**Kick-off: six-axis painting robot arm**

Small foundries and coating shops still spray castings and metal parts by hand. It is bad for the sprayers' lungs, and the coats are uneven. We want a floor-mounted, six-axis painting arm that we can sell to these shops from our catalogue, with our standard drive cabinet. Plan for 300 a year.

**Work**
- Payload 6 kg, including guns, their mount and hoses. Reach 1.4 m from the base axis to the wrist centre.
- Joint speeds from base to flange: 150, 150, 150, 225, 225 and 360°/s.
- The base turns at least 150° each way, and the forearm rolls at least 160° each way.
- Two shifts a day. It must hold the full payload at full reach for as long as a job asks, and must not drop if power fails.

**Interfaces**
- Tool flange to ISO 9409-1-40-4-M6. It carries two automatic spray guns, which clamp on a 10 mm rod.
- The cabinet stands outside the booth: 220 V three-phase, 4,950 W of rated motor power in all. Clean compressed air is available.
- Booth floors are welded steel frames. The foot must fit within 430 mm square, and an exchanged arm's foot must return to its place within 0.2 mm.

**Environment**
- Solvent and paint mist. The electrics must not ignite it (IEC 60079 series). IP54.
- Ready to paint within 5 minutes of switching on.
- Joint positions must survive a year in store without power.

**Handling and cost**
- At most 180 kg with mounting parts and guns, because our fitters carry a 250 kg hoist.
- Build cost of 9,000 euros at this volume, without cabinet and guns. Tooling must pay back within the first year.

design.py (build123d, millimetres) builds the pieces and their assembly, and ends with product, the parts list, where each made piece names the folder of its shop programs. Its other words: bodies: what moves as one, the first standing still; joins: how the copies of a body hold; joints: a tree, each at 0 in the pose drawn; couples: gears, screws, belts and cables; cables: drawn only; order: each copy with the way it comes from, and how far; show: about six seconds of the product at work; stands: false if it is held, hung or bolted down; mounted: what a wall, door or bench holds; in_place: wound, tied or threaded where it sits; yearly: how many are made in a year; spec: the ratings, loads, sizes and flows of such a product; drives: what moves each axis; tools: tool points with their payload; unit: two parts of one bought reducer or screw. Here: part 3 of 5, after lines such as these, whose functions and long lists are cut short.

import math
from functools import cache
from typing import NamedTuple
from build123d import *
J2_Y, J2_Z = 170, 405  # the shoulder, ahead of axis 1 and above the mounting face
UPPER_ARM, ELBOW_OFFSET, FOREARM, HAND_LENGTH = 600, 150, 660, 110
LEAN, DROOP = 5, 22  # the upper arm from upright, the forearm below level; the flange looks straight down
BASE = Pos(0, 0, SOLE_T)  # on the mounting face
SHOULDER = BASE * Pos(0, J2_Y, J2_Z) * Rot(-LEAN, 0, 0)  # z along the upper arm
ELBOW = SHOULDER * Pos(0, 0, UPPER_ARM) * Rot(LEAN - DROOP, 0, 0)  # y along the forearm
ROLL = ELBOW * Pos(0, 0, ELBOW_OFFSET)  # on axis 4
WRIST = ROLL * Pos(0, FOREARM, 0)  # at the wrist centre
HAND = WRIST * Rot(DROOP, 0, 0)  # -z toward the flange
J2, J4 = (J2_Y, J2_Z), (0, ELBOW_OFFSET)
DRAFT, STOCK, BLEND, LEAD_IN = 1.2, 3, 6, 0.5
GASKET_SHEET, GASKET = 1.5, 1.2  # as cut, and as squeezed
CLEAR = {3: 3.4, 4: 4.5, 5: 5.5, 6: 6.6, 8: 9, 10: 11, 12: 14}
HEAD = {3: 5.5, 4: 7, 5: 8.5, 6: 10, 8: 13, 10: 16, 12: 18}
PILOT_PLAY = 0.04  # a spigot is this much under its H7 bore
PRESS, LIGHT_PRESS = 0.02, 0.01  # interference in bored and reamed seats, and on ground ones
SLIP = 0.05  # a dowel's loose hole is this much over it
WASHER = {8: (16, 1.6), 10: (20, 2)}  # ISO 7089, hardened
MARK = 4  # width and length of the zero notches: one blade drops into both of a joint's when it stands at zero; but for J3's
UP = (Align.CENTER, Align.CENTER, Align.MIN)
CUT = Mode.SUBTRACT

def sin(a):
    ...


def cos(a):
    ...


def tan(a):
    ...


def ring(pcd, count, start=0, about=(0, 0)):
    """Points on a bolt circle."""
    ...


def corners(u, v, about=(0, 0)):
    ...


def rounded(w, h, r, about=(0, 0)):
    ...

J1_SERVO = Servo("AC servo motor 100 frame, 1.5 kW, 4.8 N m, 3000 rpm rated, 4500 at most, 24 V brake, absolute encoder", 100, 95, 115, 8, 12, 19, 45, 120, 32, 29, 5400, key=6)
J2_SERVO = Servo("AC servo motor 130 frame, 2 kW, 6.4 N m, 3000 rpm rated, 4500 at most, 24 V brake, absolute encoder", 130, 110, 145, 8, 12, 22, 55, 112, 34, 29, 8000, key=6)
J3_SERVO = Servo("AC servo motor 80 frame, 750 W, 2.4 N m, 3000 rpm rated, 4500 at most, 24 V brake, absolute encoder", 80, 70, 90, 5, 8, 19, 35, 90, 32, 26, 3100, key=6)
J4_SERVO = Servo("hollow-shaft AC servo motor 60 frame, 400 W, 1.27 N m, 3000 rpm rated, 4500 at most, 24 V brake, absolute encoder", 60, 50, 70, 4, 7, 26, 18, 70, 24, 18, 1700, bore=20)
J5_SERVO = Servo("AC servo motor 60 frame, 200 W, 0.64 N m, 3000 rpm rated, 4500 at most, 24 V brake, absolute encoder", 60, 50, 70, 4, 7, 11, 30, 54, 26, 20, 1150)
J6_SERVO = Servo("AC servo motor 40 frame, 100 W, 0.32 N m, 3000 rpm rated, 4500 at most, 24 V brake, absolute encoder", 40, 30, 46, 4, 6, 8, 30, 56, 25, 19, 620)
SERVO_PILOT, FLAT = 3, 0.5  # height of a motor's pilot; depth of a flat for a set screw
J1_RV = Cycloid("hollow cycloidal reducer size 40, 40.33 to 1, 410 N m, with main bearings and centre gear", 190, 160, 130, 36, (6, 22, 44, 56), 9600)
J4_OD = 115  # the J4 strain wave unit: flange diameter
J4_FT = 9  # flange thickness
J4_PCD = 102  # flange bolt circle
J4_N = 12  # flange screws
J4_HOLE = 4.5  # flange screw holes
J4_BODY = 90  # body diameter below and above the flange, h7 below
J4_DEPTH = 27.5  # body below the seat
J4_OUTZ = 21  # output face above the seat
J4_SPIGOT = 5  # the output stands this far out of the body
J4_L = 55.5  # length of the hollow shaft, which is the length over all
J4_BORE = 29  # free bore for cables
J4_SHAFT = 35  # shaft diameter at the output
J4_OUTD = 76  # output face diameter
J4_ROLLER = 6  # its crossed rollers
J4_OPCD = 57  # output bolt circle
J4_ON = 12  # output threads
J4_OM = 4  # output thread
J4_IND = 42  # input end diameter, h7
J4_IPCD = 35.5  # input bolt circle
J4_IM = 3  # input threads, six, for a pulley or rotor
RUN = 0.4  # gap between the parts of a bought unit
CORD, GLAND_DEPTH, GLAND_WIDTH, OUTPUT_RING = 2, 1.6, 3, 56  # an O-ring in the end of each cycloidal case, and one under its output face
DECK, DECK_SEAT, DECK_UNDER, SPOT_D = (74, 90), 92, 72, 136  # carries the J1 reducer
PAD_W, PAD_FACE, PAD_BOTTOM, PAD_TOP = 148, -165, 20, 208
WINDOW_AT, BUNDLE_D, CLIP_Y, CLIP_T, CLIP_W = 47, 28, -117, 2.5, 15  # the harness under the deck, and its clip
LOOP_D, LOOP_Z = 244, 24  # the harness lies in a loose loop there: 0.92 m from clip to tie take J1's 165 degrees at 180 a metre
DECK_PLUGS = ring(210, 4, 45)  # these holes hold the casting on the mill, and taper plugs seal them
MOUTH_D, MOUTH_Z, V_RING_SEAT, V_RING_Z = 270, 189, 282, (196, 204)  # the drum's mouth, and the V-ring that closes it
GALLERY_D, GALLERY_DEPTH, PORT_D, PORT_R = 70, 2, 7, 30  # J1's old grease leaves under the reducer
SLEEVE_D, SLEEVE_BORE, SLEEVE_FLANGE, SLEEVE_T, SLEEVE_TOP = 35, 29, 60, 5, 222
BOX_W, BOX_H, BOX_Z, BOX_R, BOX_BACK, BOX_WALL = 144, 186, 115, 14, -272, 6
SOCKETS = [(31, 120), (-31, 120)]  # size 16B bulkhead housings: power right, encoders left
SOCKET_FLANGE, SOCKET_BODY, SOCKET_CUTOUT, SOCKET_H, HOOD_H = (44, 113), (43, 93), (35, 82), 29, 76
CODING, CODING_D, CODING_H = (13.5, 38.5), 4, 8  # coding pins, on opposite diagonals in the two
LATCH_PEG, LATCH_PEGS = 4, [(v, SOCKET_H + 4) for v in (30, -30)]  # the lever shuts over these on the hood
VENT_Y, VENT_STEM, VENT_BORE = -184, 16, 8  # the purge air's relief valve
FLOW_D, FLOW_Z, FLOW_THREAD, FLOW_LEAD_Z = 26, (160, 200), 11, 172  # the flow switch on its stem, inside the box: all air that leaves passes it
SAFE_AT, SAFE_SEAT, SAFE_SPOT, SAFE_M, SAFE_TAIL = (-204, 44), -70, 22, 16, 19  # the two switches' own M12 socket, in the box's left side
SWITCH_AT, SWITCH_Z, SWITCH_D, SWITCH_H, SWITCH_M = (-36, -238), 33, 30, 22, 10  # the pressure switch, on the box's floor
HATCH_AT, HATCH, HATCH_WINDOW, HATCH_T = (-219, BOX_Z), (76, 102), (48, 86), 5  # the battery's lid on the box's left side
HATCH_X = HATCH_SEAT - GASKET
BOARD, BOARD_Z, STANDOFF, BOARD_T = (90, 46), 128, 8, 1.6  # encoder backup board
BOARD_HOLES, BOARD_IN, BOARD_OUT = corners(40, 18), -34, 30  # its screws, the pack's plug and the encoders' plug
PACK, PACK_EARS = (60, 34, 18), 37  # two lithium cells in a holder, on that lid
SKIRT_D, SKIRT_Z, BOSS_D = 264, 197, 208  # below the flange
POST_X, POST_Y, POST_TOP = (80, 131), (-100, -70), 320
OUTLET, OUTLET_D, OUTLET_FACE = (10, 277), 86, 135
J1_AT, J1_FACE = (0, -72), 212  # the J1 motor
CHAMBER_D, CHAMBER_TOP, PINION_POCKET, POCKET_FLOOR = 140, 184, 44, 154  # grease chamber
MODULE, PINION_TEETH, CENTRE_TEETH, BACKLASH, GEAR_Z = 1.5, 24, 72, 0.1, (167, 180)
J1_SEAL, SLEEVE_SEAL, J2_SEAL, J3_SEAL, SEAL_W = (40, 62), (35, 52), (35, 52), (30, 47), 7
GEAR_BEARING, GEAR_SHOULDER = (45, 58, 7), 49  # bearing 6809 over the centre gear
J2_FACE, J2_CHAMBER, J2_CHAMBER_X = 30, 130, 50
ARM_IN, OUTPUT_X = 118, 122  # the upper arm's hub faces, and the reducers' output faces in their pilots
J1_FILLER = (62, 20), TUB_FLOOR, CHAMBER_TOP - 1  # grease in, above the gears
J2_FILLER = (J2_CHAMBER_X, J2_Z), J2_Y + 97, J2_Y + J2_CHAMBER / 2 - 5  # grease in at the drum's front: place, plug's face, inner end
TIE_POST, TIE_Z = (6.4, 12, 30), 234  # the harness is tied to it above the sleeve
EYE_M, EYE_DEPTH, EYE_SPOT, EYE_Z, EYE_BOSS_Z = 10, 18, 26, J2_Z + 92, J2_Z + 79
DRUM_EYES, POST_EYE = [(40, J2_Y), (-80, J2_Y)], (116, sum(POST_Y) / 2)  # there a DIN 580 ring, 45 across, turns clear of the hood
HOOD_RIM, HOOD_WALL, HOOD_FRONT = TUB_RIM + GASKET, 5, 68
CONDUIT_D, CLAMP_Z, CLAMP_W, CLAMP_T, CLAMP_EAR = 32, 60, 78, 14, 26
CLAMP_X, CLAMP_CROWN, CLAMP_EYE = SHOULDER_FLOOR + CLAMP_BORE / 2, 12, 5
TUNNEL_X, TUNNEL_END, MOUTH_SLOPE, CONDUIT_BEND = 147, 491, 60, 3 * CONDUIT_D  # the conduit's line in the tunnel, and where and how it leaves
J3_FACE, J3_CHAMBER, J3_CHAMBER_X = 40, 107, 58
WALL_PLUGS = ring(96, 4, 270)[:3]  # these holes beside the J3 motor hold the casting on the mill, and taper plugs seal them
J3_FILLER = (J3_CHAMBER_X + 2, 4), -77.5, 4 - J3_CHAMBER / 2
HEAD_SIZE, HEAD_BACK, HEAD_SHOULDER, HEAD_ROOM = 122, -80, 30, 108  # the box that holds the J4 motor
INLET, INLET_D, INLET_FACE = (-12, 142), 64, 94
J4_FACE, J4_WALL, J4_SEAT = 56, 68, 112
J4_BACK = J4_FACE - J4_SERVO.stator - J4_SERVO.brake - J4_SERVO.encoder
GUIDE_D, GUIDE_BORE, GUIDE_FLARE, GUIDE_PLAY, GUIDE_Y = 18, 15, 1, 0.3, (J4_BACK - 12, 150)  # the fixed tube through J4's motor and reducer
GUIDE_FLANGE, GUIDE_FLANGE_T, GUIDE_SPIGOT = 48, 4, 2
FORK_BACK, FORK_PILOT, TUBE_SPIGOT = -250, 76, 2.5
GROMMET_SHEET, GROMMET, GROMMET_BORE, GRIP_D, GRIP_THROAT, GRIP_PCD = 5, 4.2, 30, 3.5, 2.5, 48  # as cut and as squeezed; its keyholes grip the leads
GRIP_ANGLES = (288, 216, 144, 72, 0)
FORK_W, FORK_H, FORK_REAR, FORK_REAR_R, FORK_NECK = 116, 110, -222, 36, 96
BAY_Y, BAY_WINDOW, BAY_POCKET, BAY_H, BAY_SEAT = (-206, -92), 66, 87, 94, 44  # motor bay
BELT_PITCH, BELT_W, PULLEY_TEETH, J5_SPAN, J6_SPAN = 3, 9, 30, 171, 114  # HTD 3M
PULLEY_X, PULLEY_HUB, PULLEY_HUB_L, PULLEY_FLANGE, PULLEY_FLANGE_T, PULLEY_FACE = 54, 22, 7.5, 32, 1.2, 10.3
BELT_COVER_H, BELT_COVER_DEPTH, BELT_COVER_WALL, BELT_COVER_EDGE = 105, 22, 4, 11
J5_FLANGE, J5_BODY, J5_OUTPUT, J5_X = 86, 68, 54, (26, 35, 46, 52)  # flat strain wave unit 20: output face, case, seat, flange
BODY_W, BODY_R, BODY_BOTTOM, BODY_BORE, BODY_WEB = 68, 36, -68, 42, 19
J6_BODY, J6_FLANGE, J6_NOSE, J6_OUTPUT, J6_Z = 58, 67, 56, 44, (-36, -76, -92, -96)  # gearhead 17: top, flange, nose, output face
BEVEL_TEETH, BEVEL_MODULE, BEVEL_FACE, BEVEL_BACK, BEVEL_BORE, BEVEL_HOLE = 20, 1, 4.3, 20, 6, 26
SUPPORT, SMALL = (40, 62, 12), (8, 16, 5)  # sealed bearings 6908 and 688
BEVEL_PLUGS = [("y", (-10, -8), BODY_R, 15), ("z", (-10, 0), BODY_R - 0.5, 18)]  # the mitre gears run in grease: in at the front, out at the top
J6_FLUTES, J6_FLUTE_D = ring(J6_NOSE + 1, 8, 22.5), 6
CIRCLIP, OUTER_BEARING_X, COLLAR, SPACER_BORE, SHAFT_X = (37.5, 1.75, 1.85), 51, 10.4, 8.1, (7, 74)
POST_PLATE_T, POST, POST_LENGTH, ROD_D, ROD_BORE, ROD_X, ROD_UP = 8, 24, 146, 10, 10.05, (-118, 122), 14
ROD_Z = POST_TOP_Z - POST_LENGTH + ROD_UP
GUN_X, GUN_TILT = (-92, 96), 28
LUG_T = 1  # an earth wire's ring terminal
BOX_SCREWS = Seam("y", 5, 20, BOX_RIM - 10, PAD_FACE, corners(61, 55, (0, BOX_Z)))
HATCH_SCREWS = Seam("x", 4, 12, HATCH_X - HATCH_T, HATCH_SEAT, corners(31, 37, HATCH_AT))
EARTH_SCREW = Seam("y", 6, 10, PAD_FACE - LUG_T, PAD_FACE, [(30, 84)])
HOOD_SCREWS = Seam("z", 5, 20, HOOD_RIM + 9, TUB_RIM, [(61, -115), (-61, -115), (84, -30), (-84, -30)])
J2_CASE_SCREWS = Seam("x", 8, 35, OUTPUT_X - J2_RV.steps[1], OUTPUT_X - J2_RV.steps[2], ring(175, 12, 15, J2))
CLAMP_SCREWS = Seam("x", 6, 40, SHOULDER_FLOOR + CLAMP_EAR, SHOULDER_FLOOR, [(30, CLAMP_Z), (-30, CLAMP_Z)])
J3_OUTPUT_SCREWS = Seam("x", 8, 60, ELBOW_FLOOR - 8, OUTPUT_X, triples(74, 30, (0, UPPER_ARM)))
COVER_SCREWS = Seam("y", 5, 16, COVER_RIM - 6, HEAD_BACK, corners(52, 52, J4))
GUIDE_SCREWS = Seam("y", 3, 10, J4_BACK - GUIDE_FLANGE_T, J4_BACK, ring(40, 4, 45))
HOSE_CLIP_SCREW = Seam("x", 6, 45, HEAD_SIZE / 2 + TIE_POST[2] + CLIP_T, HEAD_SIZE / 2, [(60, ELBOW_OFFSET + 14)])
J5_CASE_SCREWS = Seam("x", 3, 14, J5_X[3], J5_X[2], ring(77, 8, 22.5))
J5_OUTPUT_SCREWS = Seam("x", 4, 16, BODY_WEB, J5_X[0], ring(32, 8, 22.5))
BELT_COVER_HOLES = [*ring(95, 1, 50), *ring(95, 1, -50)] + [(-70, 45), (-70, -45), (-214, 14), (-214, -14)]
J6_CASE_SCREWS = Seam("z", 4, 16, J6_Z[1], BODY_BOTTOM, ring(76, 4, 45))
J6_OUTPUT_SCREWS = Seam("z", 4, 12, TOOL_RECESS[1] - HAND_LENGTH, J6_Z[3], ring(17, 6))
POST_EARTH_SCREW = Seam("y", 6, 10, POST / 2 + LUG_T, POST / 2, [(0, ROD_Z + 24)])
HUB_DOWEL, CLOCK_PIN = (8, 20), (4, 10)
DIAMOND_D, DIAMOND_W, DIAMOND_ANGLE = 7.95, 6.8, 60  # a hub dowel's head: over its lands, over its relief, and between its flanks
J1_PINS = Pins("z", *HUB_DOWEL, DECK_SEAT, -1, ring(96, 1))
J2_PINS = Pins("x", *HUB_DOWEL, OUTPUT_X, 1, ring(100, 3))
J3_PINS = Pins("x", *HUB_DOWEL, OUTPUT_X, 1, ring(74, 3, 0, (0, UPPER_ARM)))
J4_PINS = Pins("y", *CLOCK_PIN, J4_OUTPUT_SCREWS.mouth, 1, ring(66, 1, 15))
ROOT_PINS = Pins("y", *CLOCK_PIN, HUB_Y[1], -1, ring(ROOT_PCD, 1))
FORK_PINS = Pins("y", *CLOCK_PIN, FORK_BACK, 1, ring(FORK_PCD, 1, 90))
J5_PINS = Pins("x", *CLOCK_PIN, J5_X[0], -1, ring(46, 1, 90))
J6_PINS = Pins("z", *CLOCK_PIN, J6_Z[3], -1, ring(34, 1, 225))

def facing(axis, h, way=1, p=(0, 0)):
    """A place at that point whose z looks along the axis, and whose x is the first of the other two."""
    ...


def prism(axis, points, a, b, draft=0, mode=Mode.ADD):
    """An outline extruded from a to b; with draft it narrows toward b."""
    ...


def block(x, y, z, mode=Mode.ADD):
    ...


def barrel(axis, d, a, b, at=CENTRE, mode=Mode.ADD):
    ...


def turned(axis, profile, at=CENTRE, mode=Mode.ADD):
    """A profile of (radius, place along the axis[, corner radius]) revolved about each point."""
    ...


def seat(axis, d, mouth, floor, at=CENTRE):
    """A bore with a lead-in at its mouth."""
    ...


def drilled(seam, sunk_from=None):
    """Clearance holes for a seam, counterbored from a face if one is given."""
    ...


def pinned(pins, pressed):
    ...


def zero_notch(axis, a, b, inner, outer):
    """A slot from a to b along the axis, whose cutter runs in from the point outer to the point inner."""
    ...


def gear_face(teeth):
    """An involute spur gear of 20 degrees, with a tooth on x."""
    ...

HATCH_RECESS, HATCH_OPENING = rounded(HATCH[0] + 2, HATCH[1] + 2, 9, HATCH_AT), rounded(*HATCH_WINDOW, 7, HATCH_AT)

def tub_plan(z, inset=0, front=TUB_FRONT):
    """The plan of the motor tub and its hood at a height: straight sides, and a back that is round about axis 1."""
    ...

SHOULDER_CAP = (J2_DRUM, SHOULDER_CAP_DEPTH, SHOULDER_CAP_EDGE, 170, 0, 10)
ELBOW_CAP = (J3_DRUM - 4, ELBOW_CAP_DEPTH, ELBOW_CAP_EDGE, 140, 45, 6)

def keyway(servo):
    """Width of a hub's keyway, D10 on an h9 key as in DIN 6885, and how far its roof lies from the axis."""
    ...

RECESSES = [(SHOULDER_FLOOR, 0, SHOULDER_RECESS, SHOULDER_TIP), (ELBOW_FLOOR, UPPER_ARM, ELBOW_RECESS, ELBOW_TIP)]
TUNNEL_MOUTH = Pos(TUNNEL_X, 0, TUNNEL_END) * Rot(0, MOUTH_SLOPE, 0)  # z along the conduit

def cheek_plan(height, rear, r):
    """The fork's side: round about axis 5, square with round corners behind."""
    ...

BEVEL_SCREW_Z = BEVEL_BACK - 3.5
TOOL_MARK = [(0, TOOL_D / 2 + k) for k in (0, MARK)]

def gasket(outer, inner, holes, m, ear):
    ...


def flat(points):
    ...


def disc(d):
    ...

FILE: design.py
def make_fork_grommet():
    """Squeezed under the forearm's spigot, it seals that joint. The wrist's plugs pass its middle, as the purge air does, and each lead is pushed into a keyhole, so that J4 twists it behind the grommet."""
    with BuildPart() as grommet:
        with BuildSketch():
            Circle(FORK_PILOT / 2 - 0.3)
            Circle(GROMMET_BORE / 2, mode=CUT)
            for angle in GRIP_ANGLES:
                with PolarLocations(GRIP_PCD / 2, 1, angle):
                    Circle(GRIP_D / 2, mode=CUT)
                    Rectangle(GRIP_PCD / 2, GRIP_THROAT, align=(Align.MAX, Align.CENTER), mode=CUT)
        extrude(amount=GROMMET_SHEET)
    return grommet.part


def make_battery_lid_gasket():
    return gasket(flat(rounded(*HATCH, 8, HATCH_AT)), flat(HATCH_OPENING), HATCH_SCREWS.at, 4, 9)


def make_box_gasket():
    return gasket(flat(rounded(BOX_W - 2, BOX_H - 2, BOX_R, (0, BOX_Z))), flat(rounded(BOX_W - 12, BOX_H - 12, BOX_R - 4, (0, BOX_Z))), BOX_SCREWS.at, 5, 15)


def make_hood_gasket():
    outer, inner = (Pos(0, 0, -HOOD_RIM) * tub_plan(HOOD_RIM, inset, HOOD_FRONT - inset) for inset in (0.2, HOOD_WALL + 1))
    return gasket(outer, inner, HOOD_SCREWS.at, 5, 16)


def cap_gasket(sizes):
    d, _, _, pcd, start, _ = sizes
    return gasket(disc(d - 0.4), disc(d - 13), ring(pcd, 4, start), 5, 13)


def make_shoulder_cap_gasket():
    return cap_gasket(SHOULDER_CAP)


def make_elbow_cap_gasket():
    return cap_gasket(ELBOW_CAP)


def make_rear_cover_gasket():
    return gasket(flat(rounded(HEAD_SIZE - 1, HEAD_SIZE - 1, 8, J4)), flat(rounded(HEAD_ROOM, HEAD_ROOM, 30, J4)), COVER_SCREWS.at, 5, 12)


def make_belt_cover_gasket():
    return gasket(flat(cheek_plan(BELT_COVER_H + 1, FORK_REAR + 1.5, FORK_REAR_R - 2)), flat(cheek_plan(BELT_COVER_H - 11, FORK_REAR + 11, FORK_REAR_R - 10)), BELT_COVER_HOLES, 4, 9)


def make_backup_board():
    with BuildPart() as board:
        Box(*BOARD, BOARD_T, align=UP)
        barrel("z", 3.2, 0, BOARD_T, BOARD_HOLES, CUT)
    return board.part


# ================================================================ bought parts
@cache
def make_screw(m, length):
    """ISO 4762."""
    with BuildPart() as screw:
        barrel("z", HEAD[m], 0, m)
        barrel("z", m, -length, 0)
        with BuildSketch(Plane.XY.offset(m)):
            RegularPolygon(0.4 * m, 6, major_radius=False)
        extrude(amount=-0.55 * m, mode=CUT)
    return screw.part


def screws(seam, frame=BASE):
    return [frame * facing(seam.axis, seam.seat, seam.way, p) * make_screw(seam.m, seam.length) for p in seam.at]


def washered(seam, frame):
    """ISO 4762 screws with their captive washers."""
    d, t = WASHER[seam.m]
    with BuildPart() as screw:
        add(make_screw(seam.m, seam.length))
        barrel("z", d, -t, 0)
    return [frame * facing(seam.axis, seam.seat, seam.way, p) * screw.part for p in seam.at]


@cache
def make_diamond_pin():
    """Its round shank lies above z = 0, and its head below is relieved along x."""
    d, length = HUB_DOWEL
    r, across, along = DIAMOND_D / 2, DIAMOND_W / 2, DIAMOND_W / 2 / tan(DIAMOND_ANGLE / 2)
    with BuildPart() as pin:
        turned("z", [(0, 0), (r, 0), (r, 1 - length / 2), (r - LEAD_IN, -length / 2), (0, -length / 2)])
        prism("z", [(across, 0), (0, along), (-across, 0), (0, -along)], 0, -length / 2, mode=Mode.INTERSECT)
        barrel("z", d, 0, length / 2)
    return pin.part


def diamond_pins(pins, frame):
    """Each is relieved toward the pilot, which alone centres the hub; the lands clock it."""
    return [frame * facing(pins.axis, pins.face, pins.tight, p) * Rot(0, 0, 360 * k / len(pins.at)) * make_diamond_pin() for k, p in enumerate(pins.at)]


def dowels(pins, frame):
    return [frame * facing(pins.axis, pins.face - pins.length / 2, 1, p) * make_ring(0, pins.d, pins.length) for p in pins.at]


@cache
def make_countersunk_screw(m, length):
    """ISO 10642."""
    with BuildPart() as screw:
        turned("z", [(0, 0), (1.12 * m, 0), (m / 2, -0.62 * m), (m / 2, -length), (0, -length)])
        with BuildSketch():
            RegularPolygon(m / 3, 6, major_radius=False)
        extrude(amount=-0.4 * m, mode=CUT)
    return screw.part


def sunk_screws(seam, frame):
    return [frame * facing(seam.axis, seam.seat, seam.way, p) * make_countersunk_screw(seam.m, seam.length) for p in seam.at]


@cache
def make_button_screw(m, length):
    """ISO 7380."""
    with BuildPart() as screw:
        turned("z", [(0, 0.55 * m), (0.4 * m, 0.55 * m), (0.86 * m, 0.22 * m), (0.95 * m, 0), (m / 2, 0), (m / 2, -length), (0, -length)])
        with BuildSketch(Plane.XY.offset(0.55 * m)):
            RegularPolygon(0.32 * m, 6, major_radius=False)
        extrude(amount=-0.35 * m, mode=CUT)
    return screw.part


@cache
def make_set_screw(m, length):
    with BuildPart() as screw:
        turned("z", [(0, 0), (m / 2, 0), (m / 2, 0.12 * m - length), (0.38 * m, -length), (0, -length)])
        with BuildSketch():
            RegularPolygon(m / 4, 6, major_radius=False)
        extrude(amount=-0.45 * m, mode=CUT)
    return screw.part


@cache
def make_ring(bore, outside, width):
    """A plain ring on z = 0: a bearing's ring, a spacer or a dowel."""
    with BuildPart() as ring_:
        barrel("z", outside, 0, width)
        if bore:
            barrel("z", bore, 0, width, mode=CUT)
    return ring_.part


BALL_R, RING_LAND = 0.15, 0.32  # a deep groove bearing's ball radius, and its inner ring's land above the bore, as parts of outside less bore


def make_inner_ring(bearing):
    bore, outside, width = bearing
    with BuildPart() as inner:
        add(make_ring(bore, bore + RING_LAND * (outside - bore), width))
        with Locations((0, 0, width / 2)):
            Torus((bore + outside) / 4, BALL_R * (outside - bore))
    return inner.part


def make_outer_ring(bearing):
    bore, outside, width = bearing
    with BuildPart() as outer:
        add(make_ring(bore + RING_LAND * (outside - bore) + 0.1, outside, width))
        with Locations((0, 0, width / 2)):
            Torus((bore + outside) / 4, BALL_R * (outside - bore) + 0.05, mode=CUT)  # the balls' groove
    return outer.part


def make_circlip():
    """DIN 471, 40 x 1.75."""
    with BuildPart() as clip:
        add(make_ring(CIRCLIP[0], 45, CIRCLIP[1]))
        block((-2, 2), (0, 30), (0, 2), CUT)
    return clip.part


def make_seal(size):
    """DIN 3760 A; the open side with the spring looks along +z, at the grease."""
    r, outer = size[0] / 2 - 0.15, size[1] / 2 + 0.1  # lip and rubber rim press
    with BuildPart() as seal:
        turned("z", [(r + 1.5, 0), (outer, 0), (outer, SEAL_W), (outer - 1.8, SEAL_W), (outer - 1.8, 2), (r + 3.2, 2), (r + 3, 6), (r + 0.8, 6), (r, 5), (r, 4.4)])
    return seal.part


def make_v_ring():
    """Type L, as fitted: stretched, it grips the turret's skirt, and its lip presses on the drum."""
    r, (low, top) = SKIRT_D / 2 - 0.5, V_RING_Z
    with BuildPart() as seal:
        turned("z", [(r, top), (r + 5, top), (r + 5, top - 4), (r + 2, top - 4.6), (r + 6.6, low + 0.7), (r + 6.2, low - 0.2), (r, top - 5.2)])
    return seal.part


def o_ring_d(rv):
    return rv.body - 10


@cache
def make_o_ring(d, cord=CORD):
    with BuildPart() as seal:
        Torus(d / 2, cord / 2)
    return seal.part


def make_p_clip(d, x):
    """DIN 3016, lined; its tab's upper face lies on z = 0, with the hole at x."""
    r = d / 2 + CLIP_T
    with BuildPart() as clip:
        barrel("y", 2 * r, -CLIP_W / 2, CLIP_W / 2, [(0, -r)])
        block((x - 8, 0), (-CLIP_W / 2, CLIP_W / 2), (-CLIP_T, 0))
        barrel("y", d, -CLIP_W, CLIP_W, [(0, -r)], CUT)
        barrel("z", CLEAR[6], -CLIP_T, 0, [(x, 0)], CUT)
    return clip.part


def motor_bore(servo):
    """Round the rotor's shaft."""
    return servo.shaft + 4 + 2 * RUN


def socket_size(servo):
    """Width and length of the outlets of a motor's flying leads, and how far they stand from its axis."""
    return servo.frame / 4, 0.6 * servo.encoder, servo.frame / 2 + (8 if servo.frame > 60 else 2.5)


def socket_z(servo, encoder):
    return -servo.stator - (servo.brake + servo.encoder / 2 if encoder else servo.brake / 2)


def motor_socket(servo, encoder):
    width, length, top = socket_size(servo)
    z = socket_z(servo, encoder)
    block((-width / 2, width / 2), (0.33 * servo.frame, top), (z - length / 2, z + length / 2))


def make_motor(servo):
    """Flange and wound stator; the flange's face lies on z = 0, the shaft looks along +z."""
    half, notch, holes = servo.frame / 2, servo.pcd / 2 * cos(45) - HEAD[servo.m] / 2 - 0.5, ring(servo.pcd, 4, 45)
    with BuildPart() as case:
        prism("z", rounded(servo.frame, servo.frame, 0), -servo.stator, 0)
        barrel("z", servo.pcd + 2.4 * servo.m, -servo.stator, 0, mode=Mode.INTERSECT)
        for at in corners(notch + half / 2, notch + half / 2):
            prism("z", rounded(half, half, servo.m / 2, at), -servo.stator, -servo.flange, mode=CUT)
        barrel("z", servo.pilot - PILOT_PLAY, 0, SERVO_PILOT)
        barrel("z", CLEAR[servo.m], -servo.flange, 0, holes, CUT)
        barrel("z", 0.54 * servo.frame + 2 * RUN, 8 - servo.stator, -servo.flange - 4, mode=CUT)
        barrel("z", motor_bore(servo), -servo.stator, SERVO_PILOT, mode=CUT)
    return case.part


def make_rotor(servo):
    r, tail = servo.shaft / 2, socket_z(servo, True) - (servo.encoder / 2 - GUIDE_SPIGOT - 1 if servo.bore else 0)
    with BuildPart() as rotor:
        barrel("z", servo.shaft + 4, tail, SERVO_PILOT + 2 if servo.key or servo.bore else SERVO_PILOT)
        barrel("z", 0.54 * servo.frame, 8 - servo.stator + RUN, -servo.flange - 4 - RUN)  # magnets
        turned("z", [(0, 0), (r - 0.01, 0), (r - 0.01, servo.reach - LEAD_IN), (r - LEAD_IN, servo.reach), (0, servo.reach)])
        if servo.key:
            block((r - 2, keyway(servo)[1] - 0.2), (-servo.key / 2, servo.key / 2), (servo.reach / 4 + 2, servo.reach - 3))  # DIN 6885 key
        else:
            block((r - FLAT, r), (-r, r), (6 if servo.bore else 8, servo.reach), CUT)
        if servo.bore:
            barrel("z", servo.bore, tail, servo.reach, mode=CUT)
        elif servo.key:
            barrel("z", 6, servo.reach - 16, servo.reach, mode=CUT)
    return rotor.part


def make_brake(servo):
    with BuildPart() as brake:
        barrel("z", 0.92 * servo.frame, -servo.stator - servo.brake, -servo.stator)
        motor_socket(servo, False)
        barrel("z", motor_bore(servo), -servo.stator - servo.brake, -servo.stator, mode=CUT)
    return brake.part


def make_encoder(servo):
    front = -servo.stator - servo.brake
    back, r = front - servo.encoder, (0.44 if servo.bore else 0.38) * servo.frame
    with BuildPart() as encoder:
        turned("z", [(0, front), (r, front), (r, back, 3), (0, back)])
        motor_socket(servo, True)
        barrel("z", motor_bore(servo), back if servo.bore else socket_z(servo, True) - RUN, front, mode=CUT)
        if servo.bore:
            barrel("z", GUIDE_SCREWS.m, back, back + 8, GUIDE_SCREWS.at, CUT)
    return encoder.part


def pin_ring(rv):
    """Where the case's pin ring lies between the two main bearings, and its radius."""
    return -0.35 * rv.steps[3], -0.7 * rv.steps[3], rv.output / 2 - 7


def make_reducer_case(rv, holes, m):
    """The output face lies on z = 0 and looks along +z."""
    case, flange, seat_, end = (-h for h in rv.steps)
    (a, b, waist), r, body, groove = pin_ring(rv), rv.output / 2 + RUN, (rv.body - PILOT_PLAY) / 2, o_ring_d(rv) / 2
    with BuildPart() as part:
        turned("z", [(r, case), (body, case), (body, flange), (rv.flange / 2, flange), (rv.flange / 2, seat_), (body, seat_), (body, end + 1), (body - 1, end),
                     (groove + GLAND_WIDTH / 2, end), (groove + GLAND_WIDTH / 2, end + GLAND_DEPTH), (groove - GLAND_WIDTH / 2, end + GLAND_DEPTH), (groove - GLAND_WIDTH / 2, end),
                     (r, end), (r, b), (waist, b), (waist, a), (r, a)])
        barrel("z", CLEAR[m], seat_, flange, holes, CUT)
    return part.part


GEAR_HUB, GEAR_RACE, GEAR_HUB_DEPTH = 51, 64, 30  # the J1 centre gear's hub, its bearing, and where they start behind the output face


def make_reducer_output(rv, holes, m, dowel_holes):
    (a, b, waist), r, end = pin_ring(rv), (rv.output - PILOT_PLAY) / 2, 2 - rv.steps[3]
    with BuildPart() as part:
        turned("z", [(rv.bore / 2, 0), (r - LEAD_IN, 0), (r, -LEAD_IN), (r, a + RUN), (waist - RUN, a + RUN), (waist - RUN, b - RUN), (r, b - RUN), (r, end), (rv.bore / 2, end)])
        barrel("z", m, -18, 0, holes, CUT)
        seat("z", HUB_DOWEL[0] + SLIP, 0, -HUB_DOWEL[1] / 2 - 1, dowel_holes)
        if rv is J1_RV:
            barrel("z", PORT_D + 1, end, 0, ring(2 * PORT_R, 3, 90), CUT)  # grease ways
            seat("z", GEAR_RACE + 2 * RUN, end, RUN - GEAR_HUB_DEPTH)  # the centre gear comes loose, and goes in from the motor's side
    return part.part


def make_centre_gear():
    r, top = (GEAR_BEARING[0] + LIGHT_PRESS) / 2, CHAMBER_TOP + GEAR_BEARING[2] - 0.5
    with BuildPart() as gear:
        barrel("z", GEAR_HUB, DECK_SEAT + GEAR_HUB_DEPTH, GEAR_Z[0])
        barrel("z", GEAR_RACE, DECK_SEAT + GEAR_HUB_DEPTH, DECK_SEAT + GEAR_HUB_DEPTH + 10)
        extrude(Plane.XY.offset(GEAR_Z[0]) * gear_face(CENTRE_TEETH), GEAR_Z[1] - GEAR_Z[0], dir=(0, 0, 1))
        barrel("z", GEAR_SHOULDER, GEAR_Z[1], CHAMBER_TOP)
        turned("z", [(0, CHAMBER_TOP), (r, CHAMBER_TOP), (r, top - LEAD_IN), (r - LEAD_IN, top), (0, top)])
        barrel("z", J1_RV.bore, DECK_SEAT, top, mode=CUT)
    return gear.part


def make_input_gear(servo, seal, screw):
    """On the motor's shaft: a sleeve that is the seal's track, and the gear ahead of it."""
    r, end = seal[0] / 2, servo.reach + abs(screw.seat - screw.mouth)
    width, roof = keyway(servo)
    with BuildPart() as gear:
        turned("z", [(0, 6), (r - 1, 6), (r, 8), (r, servo.reach + 3), (11, servo.reach + 9), (11, end), (0, end)])
        seat("z", servo.shaft, 6, servo.reach)
        block((0, roof), (-width / 2, width / 2), (6, servo.reach - 2), CUT)
        barrel("z", CLEAR[6], servo.reach, end, mode=CUT)
    return gear.part


def j4_race(play=0):
    r, z, half = J4_OUTD / 2, J4_FT, J4_ROLLER / math.sqrt(2) + play
    return [(r - half, z), (r, z - half), (r + half, z), (r, z + half)]


def make_j4_housing():
    up = (Align.CENTER, Align.CENTER, Align.MIN)
    with BuildPart() as case:
        with Locations((0, 0, -J4_DEPTH)):
            Cylinder(J4_BODY / 2, J4_DEPTH + J4_OUTZ - J4_SPIGOT, align=up)
        chamfer(case.edges().filter_by(GeomType.CIRCLE), 0.8)
        Cylinder(J4_OD / 2, J4_FT, align=up)
        with Locations((0, 0, J4_FT)):
            with PolarLocations(J4_PCD / 2, J4_N):
                Hole(J4_HOLE / 2, J4_FT)
        with BuildSketch(Plane.XY.offset(0.2 * J4_DEPTH - J4_DEPTH)):  # joint of the input cover
            Circle(J4_BODY / 2 + 1)
            Circle(J4_BODY / 2 - 0.4, mode=Mode.SUBTRACT)
        extrude(amount=0.5, mode=Mode.SUBTRACT)
        with Locations((0, 0, -J4_DEPTH)):
            with PolarLocations(0.43 * J4_BODY, 6, start_angle=30):  # sunk screws of the cover
                Cylinder(0.035 * J4_BODY, 4, mode=Mode.SUBTRACT)
        with Locations((0, 0, 2)):  # the output turns in here, on its rollers
            Cylinder(J4_OUTD / 2 + 0.45, J4_OUTZ, align=up, mode=Mode.SUBTRACT)
        Hole(J4_SHAFT / 2 + 0.45)
        turned("z", j4_race(0.1), mode=CUT)
    return case.part


def make_j4_output():
    with BuildPart() as disc:
        with Locations((0, 0, 2.3)):
            Cylinder(J4_OUTD / 2, J4_OUTZ - 2.3, align=(Align.CENTER, Align.CENTER, Align.MIN))
        chamfer(disc.edges().filter_by(GeomType.CIRCLE), 0.5)
        with Locations((0, 0, J4_OUTZ)):
            with PolarLocations(J4_OPCD / 2, J4_ON):
                Hole(J4_OM / 2, 1.5 * J4_OM)
            Cylinder(J4_SHAFT / 2 + 2.5, 2, mode=Mode.SUBTRACT)  # seat of the shaft's seal
        Hole(J4_SHAFT / 2 + 0.45)
        seat("z", J4_PINS.d + SLIP, J4_OUTZ, J4_OUTZ - J4_PINS.length / 2 - 1, [(x, -z) for x, z in J4_PINS.at])
        turned("z", j4_race())
    return disc.part


def make_j4_input_shaft():
    low, up = J4_OUTZ + 1 - J4_L, (Align.CENTER, Align.CENTER, Align.MIN)
    with BuildPart() as shaft:
        with Locations((0, 0, low)):
            Cylinder(J4_SHAFT / 2, J4_L, align=up)
            Cylinder(J4_IND / 2, -J4_DEPTH - 0.4 - low, align=up)
        with Locations((0, 0, low)):
            with PolarLocations(J4_IPCD / 2, 6):
                Cylinder(J4_IM / 2, 9, mode=Mode.SUBTRACT)
        Hole(J4_BORE / 2)
        chamfer(shaft.faces().sort_by(Axis.Z)[-1].edges(), 0.5)
    return shaft.part


def make_j5_case():
    _, inner, seat_, flange = J5_X
    r = (J5_BODY - PILOT_PLAY) / 2
    with BuildPart() as case:
        turned("x", [(J5_OUTPUT / 2 + RUN, inner), (r - LEAD_IN, inner), (r, inner + LEAD_IN), (r, seat_), (J5_FLANGE / 2, seat_), (J5_FLANGE / 2, flange), (28, flange), (28, flange + 1), (6 + RUN, flange + 1), (6 + RUN, seat_), (J5_OUTPUT / 2 + RUN, seat_)])
        drilled(J5_CASE_SCREWS)
    return case.part


def make_j5_output():
    with BuildPart() as output:
        barrel("x", J5_OUTPUT - PILOT_PLAY, J5_X[0], J5_X[2] - RUN)
        barrel("x", 36 + 2 * RUN, J5_X[2] - 7 - RUN, J5_X[2], mode=CUT)
        barrel("x", 4, J5_X[0], J5_X[0] + 11, J5_OUTPUT_SCREWS.at, CUT)
        pinned(J5_PINS, False)
    return output.part


def make_j5_input():
    with BuildPart() as shaft:
        barrel("x", 36, J5_X[2] - 7, J5_X[2] - RUN)  # wave generator
        barrel("x", 12, J5_X[2] - 1, PULLEY_X)
        barrel("x", SMALL[0] - 0.02, PULLEY_X, SHAFT_X[1])
        block((PULLEY_X + 0.5, SHAFT_X[1]), (SMALL[0] / 2 - FLAT, 8), (-8, 8), CUT)
    return shaft.part


def make_j6_case():
    top, flange, nose, _ = J6_Z
    r = (J6_BODY - PILOT_PLAY) / 2
    with BuildPart() as case:
        turned("z", [(0, top), (r - LEAD_IN, top), (r, top - LEAD_IN), (r, BODY_BOTTOM), (J6_NOSE / 2, BODY_BOTTOM), (J6_NOSE / 2, nose, 1), (0, nose)])
        prism("z", rounded(J6_FLANGE, J6_FLANGE, 9), flange, BODY_BOTTOM)
        barrel("z", J6_FLUTE_D, nose, flange, J6_FLUTES, CUT)
        zero_notch("z", nose, nose + MARK, *TOOL_MARK)
        barrel("z", J6_OUTPUT + 2 * RUN, nose, top - 10, mode=CUT)
        barrel("z", 10 + 2 * RUN, top - 10, top, mode=CUT)
        drilled(J6_CASE_SCREWS)
    return case.part


def make_j6_output():
    with BuildPart() as output:
        barrel("z", J6_OUTPUT - PILOT_PLAY, J6_Z[3], J6_Z[0] - 10 - RUN)
        barrel("z", 32 + 2 * RUN, J6_Z[0] - 22 - RUN, J6_Z[0], mode=CUT)
        barrel("z", 4, J6_Z[3], J6_Z[3] + 10, J6_OUTPUT_SCREWS.at, CUT)
        pinned(J6_PINS, False)
    return output.part


def make_j6_input():
    """Along +z from the wrist centre."""
    top = -J6_Z[0]
    with BuildPart() as shaft:
        barrel("z", 32, top + 10 + RUN, top + 22)  # wave generator
        barrel("z", 10, BEVEL_BACK, top + 11)
        barrel("z", BEVEL_BORE - 0.02, SHAFT_X[0], BEVEL_BACK)
        block((BEVEL_BORE / 2 - FLAT, 6), (-6, 6), (SHAFT_X[0], BEVEL_BACK - 1), CUT)
    return shaft.part


@cache
def make_bevel_gear():
    """A mitre gear with its apex on the origin and a tooth on x."""
    pitch = BEVEL_TEETH * BEVEL_MODULE / 2
    inner = 1 - BEVEL_FACE / (pitch / cos(45))
    flank = [(1, 0.3), (0.5, 0.53), (0, 0.72), (-0.5, 0.83), (-1.4, 0.87)]  # height over the pitch cone, half thickness
    heel = [Vector(pitch + h * cos(45), s * half, pitch - h * cos(45)) for s in (1, -1) for h, half in flank[::s]]
    root = (pitch - 1.25 * cos(45), pitch + 1.25 * cos(45))
    with BuildPart() as gear:
        turned("z", [(0, root[1] * inner), (root[0] * inner, root[1] * inner), root, (8, root[1] + root[0] - 8), (8, BEVEL_BACK), (0, BEVEL_BACK)])
        tooth = Solid.make_loft([Wire.make_polygon([p * k for p in heel]) for k in (inner + 0.005, 0.995)], ruled=True)
        with PolarLocations(0, BEVEL_TEETH):
            add(tooth)
        barrel("z", BEVEL_BORE, 0, BEVEL_BACK, mode=CUT)
        barrel("x", 3, 0, 9, [(0, BEVEL_SCREW_Z)], CUT)
    return gear.part


PULLEY_R = PULLEY_TEETH * BELT_PITCH / (2 * math.pi)
BELT_Z = PULLEY_HUB_L + PULLEY_FLANGE_T + PULLEY_FACE / 2
LAND = 0.38  # the pitch line lies this far outside a pulley's teeth


@cache
def make_pulley(bore, flanged):
    """The hub's end lies on z = 0; a groove and the set screw lie on x. Only the motors' have flanges, so that a belt slides on over the other."""
    low, r = PULLEY_HUB_L + PULLEY_FLANGE_T, PULLEY_R - LAND
    groove = [(r, -1.15), (r - 1.3, -0.75), (r - 1.3, 0.75), (r, 1.15)]
    with BuildPart() as pulley:
        barrel("z", PULLEY_HUB, 0, low)
        prism("z", [(h * cos(a), h * sin(a)) for k in range(PULLEY_TEETH) for h, s in groove for a in [k * 360 / PULLEY_TEETH + math.degrees(s / PULLEY_R)]], low, low + PULLEY_FACE)
        for z in (PULLEY_HUB_L, low + PULLEY_FACE) if flanged else ():
            barrel("z", PULLEY_FLANGE, z, z + PULLEY_FLANGE_T)
        barrel("z", bore, 0, 30, mode=CUT)
        barrel("x", 4, 0, PULLEY_HUB, [(0, PULLEY_HUB_L / 2)], CUT)
    return pulley.part

def make_belt(span):
    """Round two equal pulleys, one on the origin and one at x = span."""
    wrap = math.pi * PULLEY_R

    def along(s, h):
        back, s = divmod(s, span + wrap)
        a = math.degrees(max(s - span, 0) / PULLEY_R)
        x, y = min(s, span) + (PULLEY_R + h) * sin(a), (PULLEY_R + h) * cos(a)
        return (span - x, -y) if back else (x, y)

    tooth = [(-1.05, -LAND), (-0.6, -LAND - 1.15), (0.6, -LAND - 1.15), (1.05, -LAND)]
    with BuildPart() as belt:
        with BuildSketch(Plane.XY.offset(-BELT_W / 2)), Locations((span / 2, 0)):
            SlotCenterToCenter(span, 2 * PULLEY_R + 1.6)
        extrude(amount=BELT_W)
        prism("z", [along((k + 0.5) * BELT_PITCH + s, h) for k in range(2 * span // BELT_PITCH + PULLEY_TEETH) for s, h in tooth], -BELT_W, BELT_W, mode=CUT)
    return belt.part


GLAND_THREAD, GLAND_BORE, GLAND_L = 14, 25, 30


@cache
def make_conduit_gland():
    with BuildPart() as gland:
        turned("z", [(0, -GLAND_THREAD), (16, -GLAND_THREAD), (16, 0), (20, 0), (20, 10), (21.5, 10), (21.5, GLAND_L - 5), (19.5, GLAND_L - 4), (19.5, GLAND_L), (0, GLAND_L)])
        with BuildSketch():
            RegularPolygon(22, 6, major_radius=False)
        extrude(amount=8)
        barrel("z", GLAND_BORE, -GLAND_THREAD, GLAND_L, mode=CUT)
        barrel("z", CONDUIT_D + 1, 10, GLAND_L, mode=CUT)
    return gland.part


def make_purge_valve():
    with BuildPart() as vent:
        turned("z", [(0, -VENT_STEM), (6, -VENT_STEM), (6, 0), (7, 0), (7, 5), (9, 5), (9, 9, 2), (0, 9)])
        with BuildSketch():
            RegularPolygon(7.5, 6, major_radius=False)
        extrude(amount=3.5)
        barrel("z", VENT_BORE, -VENT_STEM, 0, mode=CUT)
    return vent.part


def make_flow_switch():
    """Its outlet lies on z = 0. The air comes in below and lifts a float, whose magnet closes a reed contact."""
    low = FLOW_Z[0] - FLOW_Z[1]
    with BuildPart() as switch:
        turned("z", [(0, low), (FLOW_D / 2, low, 2), (FLOW_D / 2, -8), (0, -8)])
        with BuildSketch():
            RegularPolygon(9.5, 6, major_radius=False)
        extrude(amount=-8)
        barrel("z", 12, -FLOW_THREAD, 0, mode=CUT)
        barrel("z", VENT_BORE + 2, low, 0, mode=CUT)
    return switch.part


def make_safe_socket():
    """M12 A-coded, IEC 61076-2-101; its flange lies on z = 0."""
    with BuildPart() as socket:
        barrel("z", 20, 0, 4)
        barrel("z", SAFE_M, 4 - SAFE_TAIL, 0)
        barrel("z", 8.4, -SAFE_TAIL, 0)
        barrel("z", 12, -5, 4, mode=CUT)
    return socket.part


SAFE_TURN, SAFE_ARM, SAFE_BLUE = 21.5, 29, "#7ec8f0 plastic"  # where the angled plug bends and where its cable leaves; light blue marks an intrinsically safe circuit


def make_safe_plug():
    """In its socket; the cable leaves along +x."""
    with BuildPart() as plug:
        barrel("z", 12, -4.5, 4)
        barrel("z", 20, 4, 9.5)
        turned("z", [(0, 9.5), (9.5, 9.5), (9.5, SAFE_TURN + 9.5, 4), (0, SAFE_TURN + 9.5)])
        barrel("x", 15, 0, SAFE_ARM, [(0, SAFE_TURN)])
    return plug.part


def make_pressure_switch():
    """Its nipple is open to the booth, and its diaphragm feels the pressure in the box."""
    with BuildPart() as switch:
        turned("z", [(0, -10), (SWITCH_M / 2, -10), (SWITCH_M / 2, 0), (SWITCH_D / 2, 0), (SWITCH_D / 2, SWITCH_H, 2), (0, SWITCH_H)])
        barrel("z", 3, -10, 0, mode=CUT)
    return switch.part


def coding(hand):
    return [(s * hand * CODING[0], s * CODING[1]) for s in (1, -1)]


INSERT_BACK = 12  # a socket's terminals stand this far behind the box's outer face


def make_socket(hand):
    """Bulkhead housing with its insert, coding pins and locking lever."""
    side = SOCKET_BODY[0] / 2
    with BuildPart() as socket:
        prism("z", rounded(*SOCKET_FLANGE, 3), 0, 4)
        prism("z", rounded(*SOCKET_BODY, 4), 0, SOCKET_H)
        prism("z", rounded(SOCKET_CUTOUT[0] - 2, SOCKET_CUTOUT[1] - 3, 4), -INSERT_BACK, 0)
        barrel("x", 7, side - 1, side + 2, corners(32, 0, (0, 16))[::2])
        prism("x", [(44, 9, 5), (46, 33, 8), (24, 40, 6), (18, 27, 2), (-18, 27, 2), (-24, 40, 6), (-46, 33, 8), (-44, 9, 5)], side + 1, side + 6)
        prism("x", rounded(40, 7, 3, (0, 18)), side, side + 7, mode=CUT)
        barrel("x", LATCH_PEG + SLIP, side + 1, side + 6, LATCH_PEGS, CUT)
        barrel("z", CLEAR[4], 0, 4, corners(16, 51.5), CUT)
        barrel("z", CODING_D, SOCKET_H, SOCKET_H + CODING_H, coding(hand))
    return socket.part


PLUG_TOP = SOCKET_H + HOOD_H + 22


def make_plug(hand):
    """Top-entry hood with its latch pegs and cable gland."""
    w, h = SOCKET_BODY
    top = SOCKET_H + HOOD_H
    with BuildPart() as plug:
        prism("x", [(h / 2, SOCKET_H), (h / 2, SOCKET_H + 12), (31, top, 3), (-31, top, 3), (-h / 2, SOCKET_H + 12), (-h / 2, SOCKET_H)], -w / 2, w / 2)
        turned("z", [(0, top), (19, top), (19, top + 6), (20.5, top + 7), (20.5, PLUG_TOP - 3), (17.5, PLUG_TOP), (0, PLUG_TOP)])
        barrel("x", LATCH_PEG, w / 2 - 1, w / 2 + 6, LATCH_PEGS)
        barrel("z", CODING_D + 0.2, SOCKET_H, SOCKET_H + CODING_H + 1, coding(hand), CUT)
    return plug.part


LEAD_PLUGS = {"Large motor plug": (24, 16, 46), "Motor plug": (14, 10, 30), "Wrist plug": (10, 8, 20), "Encoder plug": (9, 7, 20)}


@cache
def make_lead_plug(name):
    """An in-line plug in its socket, along +z, with its key and latch."""
    w, h, length = LEAD_PLUGS[name]
    with BuildPart() as plug:
        prism("z", rounded(w - 1.2, h - 1.2, 0.5), 0, length)
        prism("z", rounded(w, h, 1), 0.35 * length, length)
        block((-w / 6, w / 6), (0, h / 2 + 1.2), (0.1 * length, 0.55 * length))
        block((w / 2 - 1, w / 2 + 0.6), (0, h / 4), (0.35 * length, 0.8 * length))
    return plug.part


def make_battery_pack():
    w, h, t = PACK
    with BuildPart() as pack:
        prism("z", rounded(w + 24, 12, 3), 0, 3)
        prism("z", rounded(w, h, 3), 0, t - 6)
        barrel("x", 14.5, 4 - w / 2, w / 2 - 4, [(8, t - 7.25), (-8, t - 7.25)])
        barrel("z", CLEAR[4], 0, 3, [(PACK_EARS, 0), (-PACK_EARS, 0)], CUT)
    return pack.part


LUG_TAIL, LUG_WIRE = 16, 3  # where the wire leaves it: behind the hole, and over the face


@cache
def make_earth_lug():
    with BuildPart() as lug:
        barrel("z", 11, 0, LUG_T)
        block((2 - LUG_TAIL, 0), (-2.5, 2.5), (0, LUG_T))
        block((-LUG_TAIL, -8), (-2.5, 2.5), (0, LUG_WIRE + 2))
        barrel("z", 6.4, 0, LUG_T, mode=CUT)
    return lug.part


GUN_PORTS, GUN_PORT_Z, GUN_TOP = (-12, 10, 28), -44, 22  # air to open, air to atomise, paint


@cache
def make_spray_gun():
    """On the rod along x; it sprays along +y."""
    with BuildPart() as gun:
        prism("x", rounded(64, 46, 4, (8, GUN_TOP - 23)), -19, 19)
        turned("y", [(0, -78), (7, -78), (9, -62), (6, -61), (6, -56), (17, -52), (17, -24), (0, -24)], [(0, 3)])  # piston housing and needle knob
        turned("y", [(0, 40), (11, 40), (11, 52), (16, 52), (16, 66), (10, 68), (3, 72), (0, 72)], [(0, 3)])  # nozzle and air cap
        block((-4, 4), (66, 78), (11, 16))
        block((-4, 4), (66, 78), (-10, -5))
        turned("x", [(0, -36), (7, -36), (7, -26), (4, -26), (4, 26), (7, 26), (7, 36), (0, 36)], [(24, 8)])  # fan and air valves
        turned("z", [(0, -20), (6.5, -20), (6.5, -33), (5, -33), (5, GUN_PORT_Z), (0, GUN_PORT_Z)], [(0, y) for y in GUN_PORTS])
        barrel("x", ROD_BORE, -20, 20, mode=CUT)
        barrel("z", 6, 0, GUN_TOP, mode=CUT)
    return gun.part


BUNDLE_R, HOSE_D, TIE_D, HOSE_CLIP_TAB = 7.5, 7, 2.5, 22
HOSES_D = 2 * BUNDLE_R + HOSE_D


@cache
def make_hose_band():
    with BuildPart() as band:
        barrel("z", HOSES_D + 5, -6, 6)
        barrel("z", HOSES_D - 0.4, -6, 6, mode=CUT)
    return band.part


# ================================================================ places
TURNED = Rot(0, 0, 180)
SUNK = GLAND_DEPTH - CORD / 2  # an O-ring's middle, under the face of its groove
SQUEEZED = Pos(0, 0, (GASKET - GASKET_SHEET) / 2)  # a gasket, from the face that it lies on
CHEEKS = (Rot(0, 0, 0), Rot(0, 180, 0))
J1_PLACE = BASE * facing("z", J1_FACE, -1, J1_AT) * TURNED  # its outlets look forward
J2_PLACE = BASE * facing("x", J2_FACE, 1, J2) * TURNED  # outlets down
J3_PLACE = ELBOW * facing("x", J3_FACE)
J4_PLACE = ROLL * facing("y", J4_FACE) * Rot(0, 0, 90)  # outlets left
J4_UNIT_PLACE = ROLL * facing("y", J4_SEAT)
J5_PLACE = WRIST * facing("x", BAY_SEAT, 1, (-J5_SPAN, 0)) * TURNED  # outlets down
J6_PLACE = WRIST * facing("x", -BAY_SEAT, -1, (-J6_SPAN, 0)) * TURNED  # outlets up
J1_RV_PLACE, J2_RV_PLACE, J3_RV_PLACE = BASE * facing("z", DECK_SEAT, -1), SHOULDER * facing("x", OUTPUT_X), ELBOW * facing("x", OUTPUT_X)
J3_OUTPUT_PLACE = SHOULDER * facing("x", OUTPUT_X, 1, (0, UPPER_ARM))
J3_OUTPUT_HOLES, J3_PIN_HOLES = ([(y, z - UPPER_ARM) for y, z in each.at] for each in (J3_OUTPUT_SCREWS, J3_PINS))
PINION_PLACE = BASE * Pos(*J1_AT) * TURNED
ON_PULLEY = Pos(0, 0, PULLEY_X - BAY_SEAT)  # a motor's pulley, from its flange
J5_IN_PLACE, SHAFT_PLACE = WRIST * facing("x", 0), WRIST * facing("x", 0, -1)
J6_IN_PLACE = HAND * Location(Plane((0, 0, 0), x_dir=(-sin(DROOP - 180 / BEVEL_TEETH), cos(DROOP - 180 / BEVEL_TEETH), 0), z_dir=(0, 0, -1)))  # half a tooth on, to mesh
TRUNNION_PLACE = HAND * TURNED
SOCKET_PLACES = [BASE * facing("y", BOX_BACK, -1, at) for at in SOCKETS]
SAFE_PLACE = BASE * facing("x", SAFE_SEAT, -1, SAFE_AT) * Rot(0, 0, 90)  # its cable leaves downward
BOARD_PLACE = BASE * facing("y", PAD_FACE - STANDOFF, -1, (0, BOARD_Z))
GUN_PLACES = [HAND * Pos(x, 0, ROD_Z) * Rot(-GUN_TILT, 0, 0) for x in GUN_X]
PLUG_PLACES = [BASE * facing("z", J1_FILLER[1], 1, J1_FILLER[0]), BASE * facing("y", J2_FILLER[1], 1, J2_FILLER[0]), *[SHOULDER * facing("x", floor, 1, (0, z)) for floor, z, *_ in RECESSES],
               ELBOW * facing("y", J3_FILLER[1], -1, J3_FILLER[0]), *[HAND * facing(axis, face, 1, p) for axis, p, face, _ in BEVEL_PLUGS]]
FIXTURE_PLUG_PLACES = [*[BASE * Pos(*p, DECK[1]) for p in DECK_PLUGS], *[ELBOW * facing("x", J3_FACE, -1, p) for p in WALL_PLUGS]]
EYE_PLACES = [*[BASE * Pos(*p, EYE_Z) for p in DRUM_EYES], BASE * Pos(*POST_EYE, POST_TOP)]
PACK_PLACE = BASE * facing("x", HATCH_X, 1, HATCH_AT) * Rot(0, 0, 90)
HOSE_POST_PLACE = ELBOW * facing("x", HOSE_CLIP_SCREW.mouth, 1, HOSE_CLIP_SCREW.at[0])
HOSE_CLIP_PLACE = HOSE_POST_PLACE * Pos(0, HOSE_CLIP_TAB, TIE_POST[2]) * Rot(0, 180, 90)
LUG_PLACES = [BASE * facing("y", PAD_FACE, -1, EARTH_SCREW.at[0]), SHOULDER * facing("x", CLAMP_SCREWS.seat, 1, CLAMP_SCREWS.at[0]) * Rot(0, 0, 90),
              HAND * facing("y", POST / 2, 1, POST_EARTH_SCREW.at[0]) * Rot(0, 0, -90)]
CLAMP_SEAMS = [CLAMP_SCREWS._replace(seat=CLAMP_SCREWS.seat + lug, at=[p]) for p, lug in zip(CLAMP_SCREWS.at, (LUG_T, 0))]  # the front one holds the arm's earth lug
DRIVEN_PLACES = [place * Pos(0, 0, PULLEY_X) for place in (J5_IN_PLACE, SHAFT_PLACE)]
HUB_DOWELS = [(J1_PINS, BASE, "Base-1"), (J2_PINS, SHOULDER, "Upper arm-1"), (J3_PINS, SHOULDER, "Upper arm-1")]  # with the piece that they are pressed into
CLOCK_PINS = [(J4_PINS, ROLL, "Roll hub-1"), (ROOT_PINS, ROLL, "Roll hub-1"), (FORK_PINS, WRIST, "Wrist fork-1"), (J5_PINS, HAND, "Wrist body-1"), (J6_PINS, HAND, "Tool flange-1")]
ON_BOLT_CIRCLE = [(y - J2_Y, z - J2_Z) for y, z in J2_CASE_SCREWS.at]


def on_flat(shaft, z, length):
    """The place of a set screw that bears on a shaft's flat."""
    return facing("x", shaft / 2 - FLAT + length, 1, (0, z))


def at(frame, *p):
    return (frame * Pos(*p)).position


def aim(frame, *way):
    return at(frame, *way) - frame.position


# ================================================================ cables
def run(body, frame, *points):
    return [(body, at(frame, *p)) for p in points]


def bent(path, radius):
    """Stations (body, point, direction) along straight legs whose corners are rounded."""
    legs = [b[1] - a[1] for a, b in zip(path, path[1:])]
    turns = [0, *(tan(u.get_angle(v) / 2) for u, v in zip(legs, legs[1:])), 0]
    stations = [(*path[0], legs[0].normalized())]
    for k, (body, corner) in enumerate(path[1:-1], 1):
        cut = turns[k] * min(radius, *(0.98 * legs[i].length / (turns[i] + turns[i + 1] + 1e-9) for i in (k - 1, k)))
        for leg, way in ((legs[k - 1], -1), (legs[k], 1)):
            point = corner + leg.normalized() * (way * cut)
            if (point - stations[-1][1]).length > 2:
                stations.append((body, point, leg.normalized()))
    end = (*path[-1], legs[-1].normalized())
    return stations[:-1] + [end] if (end[1] - stations[-1][1]).length < 2 else stations + [end]


def swept(path, first, last):
    """Stations on a free curve through the points."""
    legs = [b[1] - a[1] for a, b in zip(path, path[1:])]
    ways = [first, *(u.normalized() * v.length + v.normalized() * u.length for u, v in zip(legs, legs[1:])), last]
    return [(body, point, Vector(way).normalized()) for (body, point), way in zip(path, ways)]


def lane(stations, offset):
    """The same way for one cable of a bundle, which starts this far beside its middle."""
    out, before = [], stations[0][2]
    for body, point, way in stations:
        offset = offset - (before + way) * (offset.dot(way) / (1 + before.dot(way)))
        out.append((body, point + offset, way))
        before = way
    return out


def branch(start, path, radius):
    """Leaves a station straight on, and goes through the path."""
    body, point, way = start
    return bent([(body, point), (body, point + way * path[0]), *path[1:]], radius)[1:]


def cable(d, finish, stations):
    return {"d": d, "finish": finish, "through": [[body, [round(v, 2) for v in point], [round(v, 4) for v in way]] for body, point, way in stations]}


def back(stations):
    return [(body, point, -way) for body, point, way in stations[::-1]]


def hanging(stations):
    """The first bend toward each new link is the free length between the two."""
    return [(before[0], *station[1:]) for station, before in zip(stations, [stations[0], *stations])]


def from_socket(encoder, k, stations, aside=0):
    """From a terminal in the connector box to the start of a lane."""
    x, z = SOCKETS[encoder][0] + aside, SOCKETS[encoder][1] - 32 + 10 * k
    body, point, way = stations[0]
    return bent([*run(body, BASE, (x, BOX_BACK + INSERT_BACK, z), (x, -236 + 3 * k, z)), (body, point - way * 38), (body, point)], 30)[:-1] + stations


def riser(x, y):
    """Through the window and the clip, round under the deck, and up the sleeve, which it leaves at x, y."""
    loop = [(*p, LOOP_Z) for p in ring(LOOP_D, 12, -30)[:9]]
    middle = bent(run("base", BASE, (0, -150, WINDOW_AT), (0, -66, WINDOW_AT), *loop, (0, 0, LOOP_Z), (0, 0, SLEEVE_TOP + 6)), 38)
    return back(lane(back(middle), Vector(x, y, 0)))


CONDUIT_WAY = hanging(bent([
    *run("turret", BASE, (OUTLET_FACE + 12, *OUTLET), (189, *OUTLET), (323, 71, 245)), *run("upper arm", BASE, (242, 192, 348)),
    *run("upper arm", SHOULDER, (CLAMP_X, 0, 24), (CLAMP_X, 0, 100), (TUNNEL_X, 0, 176), (TUNNEL_X, 0, TUNNEL_END)),
    *run("elbow", SHOULDER * TUNNEL_MOUTH, (0, 0, 168)), *run("elbow", ELBOW, (274, INLET[0], 122), (136, *INLET), (INLET_FACE + 12, *INLET))], CONDUIT_BEND))
ARM_WAY = (riser(4.5, 0) + bent(run("turret", BASE, (4.5, 0, SLEEVE_TOP + 12), (4.5, 0, OUTLET[1]), (60, *OUTLET), (110, *OUTLET)), 36)[1:]
           + CONDUIT_WAY + [("elbow", at(ELBOW, 74, *INLET), Vector(-1, 0, 0))])
WRIST_WAY = bent(run("elbow", ROLL, (43, -58, 0), (43, -88, 0), (0, -88, 0), (0, J4_BACK, 0), (0, GUIDE_Y[1], 0)), 21)
MOTORS = {1: ("turret", BASE, J1_PLACE, J1_SERVO), 2: ("turret", BASE, J2_PLACE, J2_SERVO), 3: ("elbow", ELBOW, J3_PLACE, J3_SERVO),
          4: ("elbow", ELBOW, J4_PLACE, J4_SERVO), 5: ("forearm", WRIST, J5_PLACE, J5_SERVO), 6: ("forearm", WRIST, J6_PLACE, J6_SERVO)}
ARM_LANES = {(4, False): 0, (4, True): 1, (5, False): 2, (5, True): 3, (3, True): 4, (3, False): 5, (6, True): 6, (6, False): 7}
WRIST_LEADS = [(5, True), (5, False), (6, False), (6, True)]
ROUTES = {  # axis, encoder: the straight and the bends up to the plug, those after it, the outlet's face, and the last straight
    (1, False): ((4, (-10, -9, 260), (-34, 42, 286), (-14, 40, 305)), (23,), -1, 32),
    (1, True): ((54, (4, -4, 309), (5, -2, 313), (7, -2, 322)), (7,), -1, 28),
    (2, False): ((15, (-44, -11, 266), (-52, 8, 274)), (12, (-66, 133, 328)), "front", 32),
    (2, True): ((4, (-15, 24, 263), (-19, 31, 268)), (58, (-72, 118, 331), (-77, 127, 336), (-115, 140, 335)), 1, 13),
    (3, False): ((19, (46, -31, 129), (32, -72, 126), (20, -71, 119)), (11, (-24, -39, 91), (-31, -18, 69)), "front", 10),
    (3, True): ((14, (42, -51, 130), (68, -88, 130), (37, -74, 114)), (10, (4, -58, 93), (-25, -44, 62), (-39, -41, 49)), -1, 9),
    (4, False): ((8, (23, -46, 169), (25, -66, 186), (7, -69, 179)), (2, (-36, -73, 164)), 1, 46),
    (4, True): ((6, (38, -37, 166), (37, -54, 175), (23, -66, 169)), (5, (-5, -83, 156)), 1, 44),
    (5, False): ((43, (-69, -199, -19), (-69, -184, -19)), (21,), -1, 19),
    (5, True): ((12, (-22, -199, -28), (-71, -199, -30), (-71, -184, -30)), (15,), -1, 15),
    (6, False): ((43, (-69, -199, 19), (-69, -184, 19)), (21, (-5, -139, 23)), 1, 19),
    (6, True): ((12, (-22, -199, 28), (-71, -199, 30), (-71, -184, 30)), (21, (15, -141, 29)), 1, 14),
}


PURGE_ENDS = [  # the straight and the bends to the front of the wrist's motor bay, to the J2 motor's cap, and to the bottom of the J3 motor's cap
    ("forearm", WRIST, 8, (8, -203, -37), (4, -180, -39), (0, -110, -38)),
    ("turret", BASE, 26, (-5, 41, 285), (-33, 119, 325), (-52, 160, 332), (-76, 217, 335), (-95, 240, 382), (-130, 235, 440)),
    ("elbow", ELBOW, 19, (49, 19, 151), (19, 13, 86), (1, 39, 46), (-31, 56, 1), (-75, 43, -38), (-108, 10, -55)),
]


def arm_lane(k):
    """The k-th of the eight leads in the conduit; the purge tube lies in their middle."""
    return lane(ARM_WAY, Vector(0, 0, 0) if k is None else Vector(6.4 * cos(45 * k), 0, 6.4 * sin(45 * k)))
